Farmers, gardeners and tradespeople cut twine, trim hooves and plants, score board and pick out splinters, often within the same hour. One blade shape does none of these well, and a fixed knife won't go in a trouser pocket. They need a stockman pocket knife with three folding blades: a clip blade for general work, a straight-edged sheepsfoot for scoring, and a small pen blade for fine work.

Each blade is lifted with a fingernail while the others stay shut. It must pull itself home at both ends of its swing and close by a push on its spine, with no catch to release. The knife lives among keys, sweat, rain and dust. Its owner wipes and oils it and sharpens it on an ordinary stone. It mates with no other equipment, and no standard fixes its sizes.

It sells at a middle price: cost matters, but it must feel solid and last for years. The maker is a cutlery firm with machining, moulding, polishing, heat treatment, presswork, grinding and hand assembly. Its suppliers offer forgings, castings, turned parts, wire, strip, plating, wood, horn, laser cutting and fasteners.

| Target or limit | Value |
|---|---|
| Yearly volume | 100,000 |
| Closed length | 95 mm at most |
| Thickness over everything | 14 mm at most |
| Closed depth, back to shut blades | 20 mm at most |
| Mass | 65 g at most |
| Cutting edge: clip, sheepsfoot, pen | at least 45, 35, 30 mm |
| Pull at the nail to open | 8 to 25 N |
| Cutting force at mid-edge, blade open | 100 N |
| Squeeze on a shut blade | 100 N, edge touching nothing |
| Blade points when shut | below the handle's rim |

---

**What the hand does to the knife**

Three load cases matter. A hand cutting presses 100 N on the middle of an edge and drives the blade harder open. A hand squeezing the closed knife presses a blade into the handle, where its edge could strike metal. A nail lifts each blade against whatever holds it shut, and 25 N is the most it should have to pull.

**Fitting three blades into 14 mm**

| Layout | Result at the brief's limits | Verdict |
|---|---|---|
| Three wells side by side | One more 2.4 mm well and 0.8 mm divider: 15.6 mm thick. The extra divider and spring add about 13 g, making 69 g | Too thick and too heavy |
| Two wells, small blades end to end | Edges 35 + 30, tangs about 28, handle ends 13: 106 mm | Too long |
| Two wells, small blades passing each other | 84 mm long, 12.4 mm thick | Chosen |

The clip has the near well. The sheepsfoot folds from the right and the pen from the left into the far well. The pivots are 71 mm apart, and clip and sheepsfoot share the right one.

**Two blades in one 2.4 mm well**

Parallel blades side by side, with 0.25 mm between them and 0.14 mm to each wall, could be only 0.93 mm thick. Instead each small blade is bent 1° sideways at the choil, in opposite directions, and thinned 1° a side toward its point. One is thick where the other is thin. The gaps stay the same along their length, and the spines keep about 1.6 mm (sheepsfoot) and 1.4 mm (pen) at the root.

The shut blades lie at different heights. The ledge of the sheepsfoot's nick is about 2 mm above the pen's spine, so a nail reaches it past the pen.

**Holding a blade without a catch**

A tight friction joint would hold a blade but never pull it home. A spring along the back does both, and also forms the back of the handle. Each tang is a cam:

- A flat 3.2 mm from the pivot's centre faces the spring when the blade is open. A round end of 4.0 mm radius pushes the spring out by 0.8 mm in mid-swing.
- The flat falls away by 0.3 mm toward the shoulder, so the spring bears behind the pivot and turns the blade onto its stop.
- Open, the shoulder meets the spring's end face. Shut, a projection on the edge side, the kick, lands on the spring's inside.

The main spring sits on the centre pin and the left pivot, and its tail fills the unused end of the near well. Two separate springs in the far well would each need two anchors. One double-ended spring needs only the centre pin, because the opposite tang stops it rocking.

**How stiff the springs should be**

An arm is about 4.1 mm deep and 2.36 mm thick, and reaches 35.5 mm from centre pin to pivot. Taken as a uniform beam over equal spans, its rate is 3EI/2a³ = 3 × 205,000 × 13.6 / (2 × 35.5³) = 93 N/mm. The main spring is cut with 1.3 mm of preload, which gives about 120 N on the tang. The double spring has 0.6 mm at each end; the two add up, giving about 110 N.

The highest spring stress comes with both small blades half open. The deflections total 2.8 mm, so each end carries 260 N. At the centre pin, 260 × 35.5 / 8.75 mm³ gives about 1,060 MPa. Spring steel at 47 HRC yields above 1,300 MPa.

Depth works both ways. An arm of 3.5 mm would have only 62% of the stiffness and let a squeezed edge down sooner; a deeper one raises the nail pull and the stress.

**The cutting load's path**

On the clip, 100 N acts 41 mm from the pivot. The stop works 5 mm from it, so it carries 820 N. Over 2.0 × 2.36 mm of face that is 174 MPa. The load runs along the spring to the centre pin, with a similar force at the pivot. In double shear each 2.46 mm pin sees about 86 MPa.

**The squeeze on a shut blade**

A squeeze first moves the spring's load from the tang to the kick, and the blade hardly turns. A force at the kick bends the spring's end 0.6 times as far as the same force on the tang, so the tang comes free at 120 / 0.6 = 200 N on the clip's kick and 110 / 0.6 = 183 N on the others. With the kicks 11.6, 11.8 and 10.8 mm from the pivots and the squeeze at 41, 35 and 31 mm, that is 57, 62 and 64 N at mid-edge. From there the blade turns in proportion to the load until its edge or point meets the spring.

Because the liners flex too, wider blades would touch at 93 to 100 N. All three are therefore kept narrow on the edge side:

| Blade | Wider blade turns freely, touches at | Narrower by | Turns freely | Estimated to touch at |
|---|---|---|---|---|
| Clip | 2.45°, 96 N | 0.5 mm | 3.05° | 57 + 39 × 3.05 / 2.45 = 106 N |
| Sheepsfoot | 4.5°, 100 N | 0.5 mm | 5.3° | 62 + 38 × 5.3 / 4.5 = 107 N |
| Pen | 3.2°, 93 N | 0.8 mm | 4.4° | 64 + 29 × 4.4 / 3.2 = 104 N |

**Materials and processes at 100,000 a year**

| Pieces | Material | Process | What it asks of the shape |
|---|---|---|---|
| 3 blades | 420 stainless steel, about 55 HRC | Blanked, tang shaved, drilled and reamed, nicked, hardened, ground; small blades bent before hardening | Rounded corners; a choil where the edge runs out; a radius where the grind meets the tang |
| 2 springs | Spring steel, about 47 HRC | Blanked with preload, arms shaved, reamed, tempered, ground | Smooth arms; 1.25 mm of metal round the pin hole |
| 2 liners, divider | Hard-rolled C260 brass | Pierced, blanked, reamed | Shallow countersinks; metal between hole and edge |
| 4 bolsters | Nickel silver | Blanked, struck cold, soldered | Flat back, drafted pips, a crown that leaves the die |
| 2 scales | Acetal | Injection moulded | Flat back, 2.3 mm maximum thickness, moulded grip |
| Shield | Nickel silver | Embossed and blanked | A flange to hold it |
| 2 pivot pins | Nickel silver | Cut from wire, peened | Countersinks in the bolsters |
| Centre pin, 4 scale rivets | Brass | Headed from wire, far end formed in place | Sunk seats for the heads |

Stainless steel suits sweat and rain, and 420 at this hardness sharpens on a common stone. Solid nickel silver has no plating to wear through and takes solder. The pivot pins match it, so their heads nearly vanish once dressed flush.

There are 22 pieces. Strip and wire are bought in, along with moulding resin and solder; there are no screws.

**Side play set by thickness**

Tangs and spring arms are 2.36 mm thick. The spring parts that space the sheets are 2.4 mm, which leaves 0.04 mm for the tangs. Peening could close that gap, so shims stay beside the tangs until the pins are formed.

**Building it**

1. Solder two bolsters to each liner, located by their pips, then ream the pivot holes through both. This comes before any plastic is near.
2. Stake the shield into the near scale. Rivet each scale to its liner.
3. Stand the pivot pins in a fixture and lower the near side over them.
4. Add main spring, clip, divider, double spring, sheepsfoot and pen, then the far side. The springs are still slack.
5. Squeeze the back to line up the springs' eyes and push the centre pin through.
6. Peen the pivots over shims, dome the centre pin and pull the shims.
7. Grind the back and the pivot pins' heads level, buff, sharpen and oil.

**Check against the brief**

| Target | Verdict |
|---|---|
| Closed length 95 mm | Met: 84 mm |
| Thickness 14 mm | Met: 12.4 mm over the centre pin's heads |
| Closed depth 20 mm | Met: about 17.6 mm, at the sheepsfoot |
| Mass 65 g | Met: 56 g calculated |
| Edges 45, 35, 30 mm | Met: about 52, 41, 36 mm |
| Nail pull 8 to 25 N | To be tested; estimated 10 to 16 N |
| 100 N cutting | To be tested; the stop sees 174 MPa and its steel yields above 1,300, the pins 86 MPa in shear where half-hard brass takes about 280 |
| 100 N squeeze | To be tested; clip, sheepsfoot and pen are estimated to touch at 106, 107 and 104 N |
| Points below rim | Met: 1.6, 1.9 and 0.8 mm; the pen's falls to about 0.5 mm on its strained spring |
| Middle price | Not costed; pieces, grinding and hand assembly must be priced at 100,000 a year before release |
| Lasting for years | Not shown; sample knives must be opened and shut for a life's count of swings, then checked for worn tangs and cracked springs |

Liner flex leaves the squeeze a margin of only 4 to 7%, and an arm 0.05 mm shallower loses nearly 4% of its stiffness. So all three blades must be squeezed on samples before release, with the shallowest arms that grinding will allow.

**Weak spots accepted, and one still open**

- With no catch, an open blade starts to fold at an estimated 6 to 8 N on the back of its point.
- The small blades are thin at the point and are not for prying. At the end of its side play the sheepsfoot can just brush the divider.
- With all three blades half open, the liners reach an estimated 410 MPa behind the centre pin, so their brass must be hard rolled. Even that yields at about 435 MPa. This stays open: liners must be checked for a lasting bend, and if they show one, the whole back, springs included, must be deepened behind the pin.
- The springs are not stainless and rely on the owner's oil.

design.py (build123d, millimetres) builds the pieces and their assembly, and ends with product, the parts list, where each made piece names the folder of its shop programs. Its other words: bodies: what moves as one, the first standing still; joins: how the copies of a body hold; joints: a tree, each at 0 in the pose drawn; holds_by: the pair that keeps a setting, or hand, or load; stops: copies that meet at the end of a range; followers: pushed along until they touch; order: each copy with the way it comes from, and how far; show: about six seconds of the product at work; stands: false if it is held, hung or bolted down; set: formed after fitting; limbs: a latch, tab or flap that bends as part of its piece; yearly: how many are made in a year; spec: the ratings, loads, sizes and flows of such a product.

FILE: design.py
"""Three-blade stockman pocket knife: a slipjoint with two backsprings."""
from functools import cache
from math import cos, degrees, radians, sqrt, tan
from types import SimpleNamespace

from build123d import *


# Handle. Flat pieces lie in XY, with the pivots on the X axis and +Z toward the shield side.
RIGHT, LEFT = 1, -1
NEAR, FAR = 1, -1
ON_BASE = (Align.CENTER, Align.CENTER, Align.MIN)
PIVOT_X = 35.5
PIVOTS = {end: (end * PIVOT_X, 0) for end in (LEFT, RIGHT)}
PIVOT_TO_BACK = 6  # and to each spine, so that an open blade is flush with the back
BACK_RISE = {RIGHT: 6, LEFT: 9.5}  # degrees at each end of the serpentine back
ROWS = [  # x, back, rim, crown of the scale before its face is flatted
    (-24, -7.6, 3.3, 2.8), (-12, -8.3, 3.2, 3), (0, -8.3, 3.3, 3), (12, -7.9, 3.5, 3), (23, -7.2, 3.7, 2.8)]
CENTRE_PIN = (0, -5.8)
RIVETS = [(-27.5, -2), (27.5, -1.8)]

# Stack
LINER_T = 0.8  # liners and divider
SPRING_T = 2.4  # where a spring spaces the liners
TANG_T = 2.36  # tangs and the springs' arms, which run with 0.04 of side play
LAYER_Z = (LINER_T + SPRING_T) / 2  # middle of a layer
SIDE_Z = 1.5 * LINER_T + SPRING_T  # outer face of a liner

# Bolsters
BOLSTER_IN, BOLSTER_OUT = 4, 6.5  # from the pivot to the scale, and to the end
BOLSTER_DROP = 1.1  # its middle line lies below the pivot
BOLSTER_TAPER = 3  # degrees a side
BOLSTER_BULGE, BOLSTER_CORNER_R = 1.2, 2
BOLSTER_T = 2
CROWN_R, EDGE_R = 16, 1  # bolsters and scales alike
PIP_HOLE, PIP_D, PIP_H, PIP_DRAFT = 1.6, 1.55, 0.6, 5  # two pips on its back place it on the liner for soldering
PIPS = [(3.2, side * 2.4 - BOLSTER_DROP) for side in (-1, 1)]

# Scales and shield
SCALE_T = 2.3
SEAM_PLAY = 0.1  # between a scale and each bolster
SAW_COUNT, SAW_PITCH, SAW_ANGLE = 42, 1.2, 35  # saw-cut grip
SAW_W, SAW_DEPTH = 0.7, 0.08
SAW_DEEP, SAW_DEEP_COUNT = 0.15, 3  # the last cuts, beyond the shield
SHIELD_AT, SHIELD_ANGLE = (13.6, -2.1), 1
SHIELD_L, SHIELD_W, SHIELD_PROUD = 18.8, 4.4, 0.2  # its face, whose bevelled rim stands above the scale
SHIELD_T, SHIELD_RISE, SHIELD_FLANGE = 0.4, 0.8, 0.8  # its face is embossed above a flange that the scale is staked over
SHIELD_Z = SCALE_T + SHIELD_PROUD - SHIELD_RISE - SHIELD_T

# Pins
PIN_HOLE, PIN_D = 2.5, 2.46  # pivots and centre pin, reamed and ground: their play comes off the springs' preload
PIVOT_HEAD = 4.2  # peened into a countersink and polished flush
CENTRE_HOLE = 2.6  # as moulded in the scales
CENTRE_HEAD, CENTRE_DOME = 3.2, 0.5
RIVET_HOLE, RIVET_D = 1.7, 1.6
RIVET_HEAD, RIVET_DOME = 2.3, 0.4
RIVET_SINK = 2.4  # countersink inside the liner
HEAD_SEAT, HEAD_RIM, HEAD_PLAY = 1.7, 0.4, 0.2  # domed heads sit in counterbores of the scales

# Tangs and springs
SHOULDER = 4  # from the pivot to the open stop
SPRING_TIP = 2.8  # depth of a spring's end, and height of the shoulder
TANG_FLAT = PIVOT_TO_BACK - SPRING_TIP
LIFT = 0.8  # the tang's round end pushes the spring this far out of the back
HEEL_R, HEEL_LAND = 1, 1.5  # open or shut, the spring bears behind the pivot only and drives the blade onto its stop
FLAT_RELIEF, WAIST = 0.3, (2.5, -2.4)  # the tang falls away toward the shoulder, and between heel and kick
KICK_R, SHOULDER_R, WAIST_R = 0.6, 0.8, 3
SPRING_ROOT = (4, -6.3)  # where an arm starts to bend
SPRING_DEPTH, SPRING_EYE = 4.1, 2.5
SPRING_PAD = 3.5  # a spring keeps its full thickness this far from the centre pin
TAIL = [(-15, -3.9), (-28, -3.4), (-32.7, 1)]  # inside of the main spring's stiff tail, which fills the pen end as a spacer

# Blades: pivot at the origin, point toward +X, spine toward +Y.
# angle, shut: degrees from the line of the pivots, as drawn and folded
# preload: the spring's arm is drawn unstrained, this far inside the back; in the knife the tang holds it out
# grind, behind: angle a side of the flat grind, and the thickness that it leaves behind the edge
# crink, offset: the small blades are bent at the choil (degrees) and ground a little off centre, to pass in one well
# nick: x, y of the ledge, face and depth; those of the small blades are on the far face
CLIP = SimpleNamespace(
    end=RIGHT, layer=NEAR, angle=105, shut=4, preload=1.3,
    kick=(11.6, -4.5), choil=(13.4, -1.6), heel=(14.6, -2.4), belly=(50, -4.6), tip=(66.8, -2.7),
    spine=[(40.3, 6)], spine_r=None,
    grind=5, behind=0.4, crink=0, offset=0, taper=0, nick=(29.2, 4.6, -1, 0.8))
SHEEPSFOOT = SimpleNamespace(
    end=RIGHT, layer=FAR, angle=56.5, shut=4, preload=0.6,
    kick=(11.8, -4.9), choil=(13.4, -1.6), heel=(14.6, -2.5), belly=None, tip=(55.8, -2.5),
    spine=[(50, 6)], spine_r=8,
    grind=4.3, behind=0.35, crink=1, offset=0.15, taper=1, nick=(31, 5, 1, 0.5))
PEN = SimpleNamespace(
    end=LEFT, layer=FAR, angle=66.5, shut=-1, preload=0.6,
    kick=(11.3, -4), choil=(12.5, 1.3), heel=(13.7, 0.1), belly=(39.5, 0.3), tip=(48.7, 3.6),
    spine=[(14, 6), (29.5, 6.7), (44.5, 5.3)], spine_r=12,
    grind=5, behind=0.35, crink=1, offset=0.25, taper=1, nick=(28, 5.5, -1, 0.5))
EDGE_ANGLE, EDGE_LAND = 18, 0.01  # the honed bevel, a side
GRIND_W = 11.5  # the flat grind runs out beyond the widest spine
PLUNGE, PLUNGE_R = 1, 1.5  # the grind starts this far past the choil, and sweeps up to the tang in a radius
NICK_R, NICK_W, NICK_TILT = 55, 3, 15


def at_end(end, x, y, angle):
    """A point given from a pivot, x outward, in a frame that rises by angle."""
    p = Vector(x, y).rotate(Axis.Z, angle)
    return Vector(end * (PIVOT_X + p.X), p.Y)


def bolster_corner(x, side):
    """A point on the bolster's rim (1) or back (-1), x outward from the pivot."""
    half = PIVOT_TO_BACK / cos(radians(BOLSTER_TAPER)) - BOLSTER_DROP - x * tan(radians(BOLSTER_TAPER))
    return x, side * half - BOLSTER_DROP


def end_place(end):
    return Pos(end * PIVOT_X, 0) * Rot(0, 90 - 90 * end, 0) * Rot(0, 0, BACK_RISE[end] - BOLSTER_TAPER)


SEAMS = {end: [at_end(end, *bolster_corner(-BOLSTER_IN, side), BACK_RISE[end] - BOLSTER_TAPER) for side in (-1, 1)] for end in (LEFT, RIGHT)}
STATIONS = [(*SEAMS[LEFT], BOLSTER_T), *((Vector(x, back), Vector(x, rim), crown) for x, back, rim, crown in ROWS), (*SEAMS[RIGHT], BOLSTER_T)]
BACK, RIM = [s[0] for s in STATIONS], [s[1] for s in STATIONS]
PIP_PLACES = [at_end(end, *pip, BACK_RISE[end] - BOLSTER_TAPER) for end in (LEFT, RIGHT) for pip in PIPS]


@cache
def bolster_outline():
    nose = BOLSTER_OUT - BOLSTER_BULGE
    corners = [bolster_corner(nose, 1), bolster_corner(-BOLSTER_IN, 1), bolster_corner(-BOLSTER_IN, -1), bolster_corner(nose, -1)]
    with BuildSketch() as sketch:
        with BuildLine():
            Polyline(corners)
            ThreePointArc(corners[-1], (BOLSTER_OUT, -BOLSTER_DROP), corners[0])
        make_face()
        fillet(sketch.vertices().group_by(Axis.X)[-1], BOLSTER_CORNER_R)
    return sketch.sketch


def handle_end(end):
    """The edges round one end of the handle, from seam to seam."""
    return [end_place(end) * edge for edge in bolster_outline().edges().sort_by(Axis.X)[1:]]


@cache
def handle_outline():
    with BuildSketch() as sketch:
        with BuildLine():
            Spline(BACK)
            Spline(RIM)
            add(handle_end(LEFT) + handle_end(RIGHT))
        make_face()
    return sketch.sketch


def make_divider():
    with BuildPart() as part:
        extrude(handle_outline(), LINER_T, dir=(0, 0, 1))
        with Locations(CENTRE_PIN, *PIVOTS.values()):
            Hole(PIN_HOLE / 2)
    return part.part


def liner(side):
    with BuildPart() as part:
        add(make_divider())
        with Locations(PIP_PLACES):
            Hole(PIP_HOLE / 2)
        for x, y in RIVETS:
            with Locations(Plane((x, y, 0 if side == NEAR else LINER_T), z_dir=(0, 0, -side))):
                CounterSinkHole(RIVET_HOLE / 2, RIVET_SINK / 2, counter_sink_angle=90)
    return part.part


def make_near_liner():
    return liner(NEAR)


def make_far_liner():
    return liner(FAR)


@cache
def bolster_blank():
    """Symmetric as struck; the pivot hole makes it right or left."""
    with BuildPart() as part:
        extrude(bolster_outline(), 2 * BOLSTER_T, dir=(0, 0, 1))
        with Locations((0, -BOLSTER_DROP, BOLSTER_T - CROWN_R)):
            Cylinder(CROWN_R, 4 * BOLSTER_OUT, rotation=(0, 90, 0), mode=Mode.INTERSECT)
        fillet(part.faces().sort_by(Axis.Z)[-1].edges().sort_by(Axis.X)[1:], EDGE_R)
        with BuildSketch(), Locations(PIPS):
            Circle(PIP_D / 2)
        extrude(amount=-PIP_H, taper=PIP_DRAFT)
    return part.part


def make_right_bolster():
    with BuildPart() as part:
        add(bolster_blank())
        with Locations((0, 0, BOLSTER_T)):
            CounterSinkHole(PIN_HOLE / 2, PIVOT_HEAD / 2, counter_sink_angle=90)
    return part.part


def make_left_bolster():
    with BuildPart() as part:
        mirror(make_right_bolster(), about=Plane.YZ)
    return part.part


def scale_section(back, rim, crown):
    across = rim - back
    half = across.length / 2
    side = crown - CROWN_R + sqrt(CROWN_R**2 - half**2)
    with BuildSketch(Plane((back + rim) / 2, x_dir=across, z_dir=across.cross(Vector(0, 0, 1)))) as sketch:
        with BuildLine():
            Polyline((-half, side), (-half, 0), (half, 0), (half, side))
            ThreePointArc((half, side), (0, crown), (-half, side))
        make_face()
        fillet(sketch.vertices().group_by(Axis.Y)[-1], EDGE_R)
    return sketch.sketch


@cache
def plain_scale():
    """Crowned like the bolsters at its ends, with a flat saw-cut field between them."""
    with BuildPart() as part:
        inward = [Vector(SEAM_PLAY, 0), *[Vector()] * len(ROWS), Vector(-SEAM_PLAY, 0)]
        loft([scale_section(back + step, rim + step, crown) for (back, rim, crown), step in zip(STATIONS, inward)])
        split(bisect_by=Plane.XY.offset(SCALE_T), keep=Keep.BOTTOM)
        field = Plane.XY.offset(SCALE_T)
        for i in range(SAW_COUNT):
            x = ((SAW_COUNT - 1) / 2 - i) * SAW_PITCH
            depth = SAW_DEEP if i < SAW_DEEP_COUNT else SAW_DEPTH
            with BuildSketch(Plane(Pos(x, SHIELD_AT[1], SCALE_T) * Rot(0, 0, SAW_ANGLE) * Rot(90, 0, 0))):
                Polygon((0, -depth), (0.6 * SAW_W, 0.2 * depth), (-0.6 * SAW_W, 0.2 * depth), align=None)
        extrude(amount=SHIELD_L / 2, both=True, mode=Mode.SUBTRACT)
        for places, hole, head in (([CENTRE_PIN], CENTRE_HOLE, CENTRE_HEAD), (RIVETS, RIVET_HOLE, RIVET_HEAD)):
            with Locations(field), Locations(places):
                CounterBoreHole(hole / 2, (head + HEAD_PLAY) / 2, SCALE_T - HEAD_SEAT)
    return part.part


SHIELD_PLACE = Pos(*SHIELD_AT, SHIELD_Z) * Rot(0, 0, SHIELD_ANGLE)


def make_near_scale():
    """As staked: the rim of its recess is closed over the shield's flange."""
    with BuildPart() as part:
        add(plain_scale())
        add(SHIELD_PLACE * make_shield(), mode=Mode.SUBTRACT)
    return part.part


def make_far_scale():
    # The near scale's mirror image without a shield
    with BuildPart() as part:
        mirror(plain_scale(), about=Plane.XY)
    return part.part


def shield_outline(wider=SHIELD_RISE + SHIELD_FLANGE):
    """The shield's face, made wider all round; left out, out to the edge of its flange."""
    with BuildSketch() as sketch:
        SlotOverall(SHIELD_L + 2 * wider, SHIELD_W + 2 * wider)
    return sketch.sketch


def make_shield():
    with BuildPart() as part:
        extrude(shield_outline(), SHIELD_T)
        extrude(Pos(0, 0, SHIELD_T) * shield_outline(SHIELD_RISE), SHIELD_RISE, taper=45)
        extrude(shield_outline(SHIELD_RISE), SHIELD_RISE, taper=45, mode=Mode.SUBTRACT)
    return part.part


def travel(blade):
    return 180 - BACK_RISE[blade.end] - blade.shut


def cutting_edge(blade, start, run_out=1):
    """The line of the edge, from x = start to the point, and on by run_out."""
    heel, tip = Vector(blade.heel), Vector(blade.tip)
    way = (Vector(blade.belly or tip) - heel).normalized()
    with BuildLine() as line:
        Line(heel + way * (start - heel.X) / way.X, blade.belly or tip + way * run_out)
        if blade.belly:
            belly = TangentArc(blade.belly, tip, tangent=way)
            if run_out:
                PolarLine(tip, run_out, direction=belly % 1)
    return line.wire()


def blade_outline(blade):
    """The tang is a cam: a heel and a shoulder for open, a round end for the swing, a heel and a kick for shut."""
    cam_r = TANG_FLAT + LIFT
    open_corner = Vector(-sqrt(cam_r**2 - TANG_FLAT**2), TANG_FLAT)
    shut_corner, land = [Vector(x, TANG_FLAT).rotate(Axis.Z, travel(blade)) for x in (-open_corner.X, HEEL_LAND)]
    nook = (SHOULDER, TANG_FLAT - FLAT_RELIEF)
    rounds = [(nook, SHOULDER_R), (open_corner, HEEL_R), (shut_corner, HEEL_R), (WAIST, WAIST_R), (blade.kick, KICK_R), (blade.choil, KICK_R)]
    rounds += [(point, blade.spine_r) for point in blade.spine if blade.spine_r]
    with BuildSketch() as sketch:
        with BuildLine():
            Polyline(blade.tip, *blade.spine[::-1], (SHOULDER, PIVOT_TO_BACK), nook, (-HEEL_LAND, TANG_FLAT), open_corner)
            ThreePointArc(open_corner, (-cam_r, 0), shut_corner)
            Polyline(shut_corner, land, WAIST, blade.kick, blade.choil, blade.heel)
            add(cutting_edge(blade, blade.heel[0], run_out=0))
        make_face()
        for point, radius in rounds:
            fillet(sketch.vertices().sort_by_distance(point)[0], radius)
    return sketch.sketch


def crink_place(blade):
    """Where the middle plane of the blade lies, beyond its tang."""
    return Pos(blade.choil[0], 0, -blade.offset) * Rot(0, blade.crink, 0) * Pos(-blade.choil[0], 0, 0)


def plunge_x(blade):
    return blade.choil[0] + PLUNGE


def bevels(blade, start):
    """Line, thickness along it and angle a side: the flat grind, then the honed edge. Only the clip's grind follows its belly."""
    edge = cutting_edge(blade, start)
    straight = Wire([Edge.make_line(edge @ 0, edge @ 0 + (edge % 0) * blade.tip[0])])
    return [(edge if blade is CLIP else straight, blade.behind, blade.grind), (edge, EDGE_LAND, EDGE_ANGLE)]


def bevel_cut(line, thickness, angle, face, plunge=False):
    slope = [(d, thickness / 2 + d * tan(radians(angle))) for d in (-1, GRIND_W)]
    with BuildPart() as cut:
        with BuildSketch(Plane(line @ 0, x_dir=Vector(0, 0, 1).cross(line % 0), z_dir=line % 0)):
            Polygon([(d, face * z) for d, z in (*slope, (GRIND_W, GRIND_W), (-1, GRIND_W))][::face], align=None)
        sweep(path=line)
        if plunge:
            fillet(cut.faces().sort_by(Axis.X)[0].edges().sort_by(Axis.Z)[::face][0], PLUNGE_R)
    return cut.part


def taper_place(blade, face):
    """The flat that thins the blade toward its point, with its origin there."""
    return crink_place(blade) * Pos(blade.tip[0], 0, face * blade.behind / 2) * Rot(0, face * blade.taper, 0)


def nick_plane(blade):
    """The ledge that the nail pulls on: origin at its deepest point, Z toward the spine."""
    x, y, face, depth = blade.nick
    flat = cutting_edge(blade, blade.choil[0]).distance_to((x, y)) * tan(radians(blade.grind))
    half = blade.behind / 2 + ((blade.tip[0] - x) * tan(radians(blade.taper)) if blade.taper else flat)
    return Plane(Pos((crink_place(blade) * Pos(x, y, face * (half - depth))).position) * Rot(-90 - face * NICK_TILT, 0, 0))


def ground_blade(blade):
    start = plunge_x(blade)
    flat, honed = bevels(blade, start - PLUNGE_R)[0], bevels(blade, start)[1]
    with BuildPart() as part:
        extrude(blade_outline(blade), TANG_T / 2, both=True)
        Hole(PIN_HOLE / 2)
        for face in (1, -1):
            add(crink_place(blade) * bevel_cut(*flat, face, plunge=True), mode=Mode.SUBTRACT)
            add(crink_place(blade) * bevel_cut(*honed, face), mode=Mode.SUBTRACT)
            if blade.taper:
                with Locations(taper_place(blade, face) * Pos(0, 0, face * TANG_T / 2)):
                    Box(2 * (blade.tip[0] - start), 2 * GRIND_W, TANG_T, mode=Mode.SUBTRACT)
        with BuildSketch(nick_plane(blade)), Locations((0, -blade.nick[2] * NICK_R)):
            Circle(NICK_R)
        extrude(amount=-NICK_W, mode=Mode.SUBTRACT)
    return part.part


def make_clip_blade():
    return ground_blade(CLIP)


def make_sheepsfoot_blade():
    return ground_blade(SHEEPSFOOT)


def make_pen_blade():
    return ground_blade(PEN)


def blade_place(blade, angle):
    return Pos(blade.end * PIVOT_X, 0) * Rot(0, 90 + 90 * blade.end, 0) * Rot(0, 0, angle)


def arm_angle(lift):
    """Degrees that a spring's arm turns about its root to move by lift under the pivot."""
    return degrees(lift / (PIVOT_X - SPRING_ROOT[0]))


MID_BACK, EYE_TOP = BACK[len(BACK) // 2], Vector(CENTRE_PIN) + Vector(0, SPRING_EYE)


def spring_points(blade):
    """The unstrained arm, from the middle outward: points of its back, of its inside, and round its end.
    Strained by its preload it is flush with the back, and meets the tang's heel and the kick of the shut blade."""
    end = blade.end
    kick = blade_outline(blade).edges().filter_by(GeomType.CIRCLE).sort_by_distance(blade.kick)[0]
    landing = (blade_place(blade, blade.shut) * kick).arc_center - Vector(0, KICK_R)
    back = [p for p in BACK[::end] if p.X * end > 0]
    inside = [back[0] + Vector(0, SPRING_DEPTH), landing]
    tip = [at_end(end, x, y, BACK_RISE[end]) for x, y in ((-SHOULDER, -TANG_FLAT), (SHOULDER, -TANG_FLAT), (SHOULDER, -PIVOT_TO_BACK))]
    root = Axis((end * SPRING_ROOT[0], SPRING_ROOT[1], 0), (0, 0, end))
    return [[Vector(Vertex(p).rotate(root, arm_angle(blade.preload))) for p in points] for points in (back, inside, tip)]


def spring_arm(blade):
    """The points of an arm's back, and its other edges."""
    back, inside, tip = spring_points(blade)
    with BuildLine() as arm:
        Spline(EYE_TOP, *inside, tip[0], tangents=((blade.end, 0), (tip[1] - tip[0]).normalized()))
        FilletPolyline(*tip, radius=SHOULDER_R)
        Line(tip[-1], back[-1])
    return back, arm.line


def main_spring_outline():
    back, arm = spring_arm(CLIP)
    with BuildSketch() as sketch:
        with BuildLine():
            Spline(*(p for p in BACK if p.X <= 0), *back)
            add(arm)
            well = Spline(EYE_TOP, *TAIL[:2], tangents=((-1, 0), Vector(-1, 0).rotate(Axis.Z, -BACK_RISE[LEFT])))
            TangentArc(*TAIL[1:], tangent=well % 1)
            Line(TAIL[-1], RIM[0])
            add(handle_end(LEFT))
        make_face()
        with Locations(TAIL[-1]):  # room for the clip's point to swing past
            Rectangle(BOLSTER_IN, PIVOT_TO_BACK, align=Align.MIN, mode=Mode.SUBTRACT)
    return sketch.sketch


def double_spring_outline():
    (back, arm), (pen_back, pen_arm) = spring_arm(SHEEPSFOOT), spring_arm(PEN)
    with BuildSketch() as sketch:
        with BuildLine():
            Spline(*pen_back[::-1], MID_BACK, *back)
            add([arm, pen_arm])
        make_face()
    return sketch.sketch


def ground_spring(outline, pins, left):
    """Full thickness from x = left to past the centre pin, where it spaces the liners; the arms run free between them."""
    with BuildPart() as part:
        extrude(outline, TANG_T / 2, both=True)
        with BuildSketch():
            add(outline)
            with Locations((left, 0)):
                Rectangle(SPRING_PAD - left, 4 * PIVOT_TO_BACK, align=(Align.MIN, Align.CENTER), mode=Mode.INTERSECT)
        extrude(amount=SPRING_T / 2, both=True)
        with Locations(pins):
            Hole(PIN_HOLE / 2)
    return part.part


def make_main_spring():
    return ground_spring(main_spring_outline(), [CENTRE_PIN, PIVOTS[LEFT]], left=-2 * PIVOT_X)


def make_double_spring():
    return ground_spring(double_spring_outline(), [CENTRE_PIN], left=-SPRING_PAD)


def make_pivot_pin():
    """As peened: it has swollen to fill its holes in liners and bolsters."""
    well, top = SIDE_Z - LINER_T, SIDE_Z + BOLSTER_T
    with BuildPart() as part:
        with BuildSketch(Plane.XZ):
            Polygon((0, 0), (PIN_D / 2, 0), (PIN_D / 2, well), (PIN_HOLE / 2, well), (PIN_HOLE / 2, top - (PIVOT_HEAD - PIN_HOLE) / 2),
                    (PIVOT_HEAD / 2, top), (0, top), align=None)
        revolve()
        with Locations((0, -BOLSTER_DROP, top - CROWN_R)):
            Cylinder(CROWN_R, 2 * PIVOT_HEAD, rotation=(0, 90, 0), mode=Mode.INTERSECT)
        mirror(about=Plane.XY)
    return part.part


def domed(shank, head, dome, seat):
    """Half section of a shank from z = 0, with a domed head on its seat."""
    rim, top = (head / 2, seat + HEAD_RIM), (0, seat + HEAD_RIM + dome)
    with BuildSketch(Plane.XZ) as sketch:
        with BuildLine():
            Polyline(top, (0, 0), (shank / 2, 0), (shank / 2, seat), (head / 2, seat), rim)
            TangentArc(top, rim, tangent=(1, 0))
        make_face()
    return sketch.sketch


def make_centre_pin():
    with BuildPart() as part:
        revolve(domed(PIN_D, CENTRE_HEAD, CENTRE_DOME, SIDE_Z + HEAD_SEAT))
        mirror(about=Plane.XY)
    return part.part

def make_scale_rivet():
    with BuildPart() as part:
        revolve(domed(RIVET_D, RIVET_HEAD, RIVET_DOME, LINER_T + HEAD_SEAT))
        Cone(RIVET_SINK / 2, RIVET_D / 2, (RIVET_SINK - RIVET_D) / 2, align=ON_BASE)
    return part.part


# The knife is held back down, its shield toward -Y.
KNIFE = Pos(0, 0, -handle_outline().bounding_box().min.Y) * Rot(90, 0, 0)


def spot(x, y, z):
    return list((KNIFE * Pos(x, y, z)).position)


def blade_at(blade):
    return KNIFE * Pos(0, 0, blade.layer * LAYER_Z) * blade_place(blade, blade.angle)


def bolster_at(side, end):
    return KNIFE * Pos(end * PIVOT_X, 0, side * SIDE_Z) * Rot(0, 0, end * (BACK_RISE[end] - BOLSTER_TAPER)) * Rot(0, 90 - 90 * side, 0)

if __name__ == "__main__":
    right_bolster, left_bolster, pivot_pin, rivet = make_right_bolster(), make_left_bolster(), make_pivot_pin(), make_scale_rivet()
    assembly = Compound(children=[
        KNIFE * Pos(0, 0, SIDE_Z - LINER_T) * make_near_liner(),  # Near liner-1
        KNIFE * Pos(0, 0, -SIDE_Z) * make_far_liner(),  # Far liner-1
        KNIFE * Pos(0, 0, -LINER_T / 2) * make_divider(),  # Divider-1
        bolster_at(NEAR, RIGHT) * right_bolster,  # Right bolster-1
        bolster_at(FAR, LEFT) * right_bolster,  # Right bolster-2
        bolster_at(NEAR, LEFT) * left_bolster,  # Left bolster-1
        bolster_at(FAR, RIGHT) * left_bolster,  # Left bolster-2
        KNIFE * Pos(0, 0, SIDE_Z) * make_near_scale(),  # Near scale-1
        KNIFE * Pos(0, 0, -SIDE_Z) * make_far_scale(),  # Far scale-1
        KNIFE * Pos(0, 0, SIDE_Z) * SHIELD_PLACE * make_shield(),  # Shield-1
        KNIFE * Pos(0, 0, LAYER_Z) * make_main_spring(),  # Main spring-1
        KNIFE * Pos(0, 0, -LAYER_Z) * make_double_spring(),  # Double spring-1
        blade_at(CLIP) * make_clip_blade(),  # Clip blade-1
        blade_at(SHEEPSFOOT) * make_sheepsfoot_blade(),  # Sheepsfoot blade-1
        blade_at(PEN) * make_pen_blade(),  # Pen blade-1
        *[KNIFE * end_place(end) * pivot_pin for end in (RIGHT, LEFT)],  # Pivot pin
        KNIFE * Pos(*CENTRE_PIN) * make_centre_pin(),  # Centre pin-1
        *[KNIFE * Pos(x, y, side * (SIDE_Z - LINER_T)) * Rot(90 - 90 * side, 0, 0) * rivet for side in (NEAR, FAR) for x, y in RIVETS],  # Scale rivet
    ])

BLADES = [  # joint, sizes, copy, its spring
    ("clip", CLIP, "Clip blade-1", "Main spring-1"),
    ("sheepsfoot", SHEEPSFOOT, "Sheepsfoot blade-1", "Double spring-1"),
    ("pen", PEN, "Pen blade-1", "Double spring-1")]
SHUT = {name: b.shut - b.angle for name, b, *_ in BLADES}
OPEN = {name: b.shut + travel(b) - b.angle for name, b, *_ in BLADES}
ARM_X = {end: sorted([end * SPRING_ROOT[0], end * (PIVOT_X + BOLSTER_OUT)]) for end in (LEFT, RIGHT)}
BLADE_STEEL = {"material": "stainless steel 420", "finish": "stainless steel"}
SPRING_STEEL = {"material": "spring steel", "finish": "steel"}  # blanked and reamed annealed, not as hard strip
BRASS = {"material": "brass C260", "finish": "brass"}  # strip hard rolled and wire half hard
NICKEL_SILVER = {"material": "nickel silver", "finish": "nickel silver"}
ACETAL = {"material": "acetal (POM)", "finish": "#231a17 plastic"}
FROM_NEAR, FROM_FAR = {"from": [0, -1, 0], "travel": 20}, {"from": [0, 1, 0], "travel": 20}

product = {
    "name": "Three-blade stockman pocket knife",
    "yearly": 100000,
    "pieces": {
        "Clip blade": {"folder": "clip_blade", **BLADE_STEEL},
        "Sheepsfoot blade": {"folder": "sheepsfoot_blade", **BLADE_STEEL},
        "Pen blade": {"folder": "pen_blade", **BLADE_STEEL},
        "Main spring": {"folder": "main_spring", **SPRING_STEEL},
        "Double spring": {"folder": "double_spring", **SPRING_STEEL},
        "Near liner": {"folder": "near_liner", **BRASS},
        "Far liner": {"folder": "far_liner", **BRASS},
        "Divider": {"folder": "divider", **BRASS},
        "Right bolster": {"folder": "right_bolster", **NICKEL_SILVER},
        "Left bolster": {"folder": "left_bolster", **NICKEL_SILVER},
        "Near scale": {"folder": "near_scale", **ACETAL, "set": True},
        "Far scale": {"folder": "far_scale", **ACETAL},
        "Shield": {"folder": "shield", **NICKEL_SILVER},
        "Pivot pin": {"folder": "pivot_pin", **NICKEL_SILVER, "set": True},
        "Centre pin": {"folder": "centre_pin", **BRASS, "set": True},
        "Scale rivet": {"folder": "scale_rivet", **BRASS, "set": True},
    },
    "bodies": {"handle": ["Near liner-1"], **{name: [copy] for name, _, copy, _ in BLADES}},
    "joins": [
        # The bolsters are soft soldered on their pips, and the pivot holes reamed through, before the scales go on.
        ["Right bolster-1", "Near liner-1", "solder"], ["Left bolster-1", "Near liner-1", "solder"],
        ["Right bolster-2", "Far liner-1", "solder"], ["Left bolster-2", "Far liner-1", "solder"],
        ["Near scale-1", "Shield-1", "stake"],  # with a hot tool
        ["Scale rivet-1", "Near liner-1", "stake"], ["Scale rivet-2", "Near liner-1", "stake"],
        ["Scale rivet-3", "Far liner-1", "stake"], ["Scale rivet-4", "Far liner-1", "stake"],
        ["Pivot pin-1", "Right bolster-1", "stake"], ["Pivot pin-1", "Left bolster-2", "stake"],
        ["Pivot pin-2", "Left bolster-1", "stake"], ["Pivot pin-2", "Right bolster-2", "stake"],
        ["Centre pin-1", "Far scale-1", "stake"],  # its near head comes ready formed
    ],
    "joints": [{"name": name, "type": "hinge", "on": "handle", "moves": name,
                "at": spot(b.end * PIVOT_X, 0, b.layer * LAYER_Z), "axis": [0, b.end, 0],
                "range": [SHUT[name], OPEN[name]], "holds_by": [f"{name} spring", copy]} for name, b, copy, _ in BLADES],
    "limbs": [{"name": f"{name} spring", "of": spring,
               "box": [[ARM_X[b.end][0], -2 * PIVOT_TO_BACK, -SPRING_T], [ARM_X[b.end][1], 0, SPRING_T]],
               "at": spot(b.end * SPRING_ROOT[0], SPRING_ROOT[1], b.layer * LAYER_Z), "axis": [0, b.end, 0],
               "range": [0, arm_angle(b.preload + LIFT)]} for name, b, _, spring in BLADES],
    "followers": [{"joint": f"{name} spring", "between": [f"{name} spring", copy], "toward": -1} for name, _, copy, _ in BLADES],
    # Shut, the kick lands on the spring; open, the shoulder meets its end.
    "stops": [{"joint": name, "at": at[name], "between": [copy, f"{name} spring"]} for name, _, copy, _ in BLADES for at in (SHUT, OPEN)],
    "order": [
        {"group": "shielded scale", "steps": [{"put": ["Near scale-1"]}, {"put": ["Shield-1"], **FROM_NEAR}]},
        {"group": "near side", "steps": [
            {"put": ["Near liner-1"]}, {"put": ["Right bolster-1", "Left bolster-1"], **FROM_NEAR},
            {"put": ["@shielded scale"], **FROM_NEAR}, {"put": ["Scale rivet-1", "Scale rivet-2"], **FROM_NEAR}]},
        {"group": "far side", "steps": [
            {"put": ["Far liner-1"]}, {"put": ["Right bolster-2", "Left bolster-2"], **FROM_FAR},
            {"put": ["Far scale-1"], **FROM_FAR}, {"put": ["Scale rivet-3", "Scale rivet-4"], **FROM_FAR}]},
        # The pointed pivot pins stand on a fixture, and the stack is laid on them with its springs slack.
        {"put": ["@near side"]},
        {"put": ["Pivot pin-1", "Pivot pin-2"], **FROM_NEAR},
        *({"put": [copy], **FROM_FAR} for copy in ("Main spring-1", "Clip blade-1", "Divider-1", "Double spring-1", "Sheepsfoot blade-1", "Pen blade-1", "@far side")),
        # One squeeze of the back lines up the springs' eyes for the centre pin. The pivots are then peened over shims
        # that lie beside tang and spring's end, and back, bolsters and pin heads are ground level and buffed
        {"put": ["Centre pin-1"], **FROM_NEAR},
    ],
    "show": [
        {"move": SHUT, "seconds": 1.2},
        {"move": {"clip": OPEN["clip"]}, "seconds": 1.2},
        {"move": {"clip": SHUT["clip"], "pen": OPEN["pen"]}, "seconds": 1.2},
        {"move": {"pen": SHUT["pen"], "sheepsfoot": OPEN["sheepsfoot"]}, "seconds": 1.2},
        {"move": {"clip": 0, "sheepsfoot": 0, "pen": 0}, "seconds": 1.2},
    ],
    "stands": False,
    "spec": {"size": [94, 12.4, 74], "grams": 56,
             "work": [{"drive": name, "by": "finger", "out": f"{name} spring", "travel": arm_angle(LIFT)} for name, *_ in BLADES],
             "loads": [{"joint": name, "newtons": 100} for name, *_ in BLADES]},  # a hand cutting with an open blade, or squeezing a shut one
}
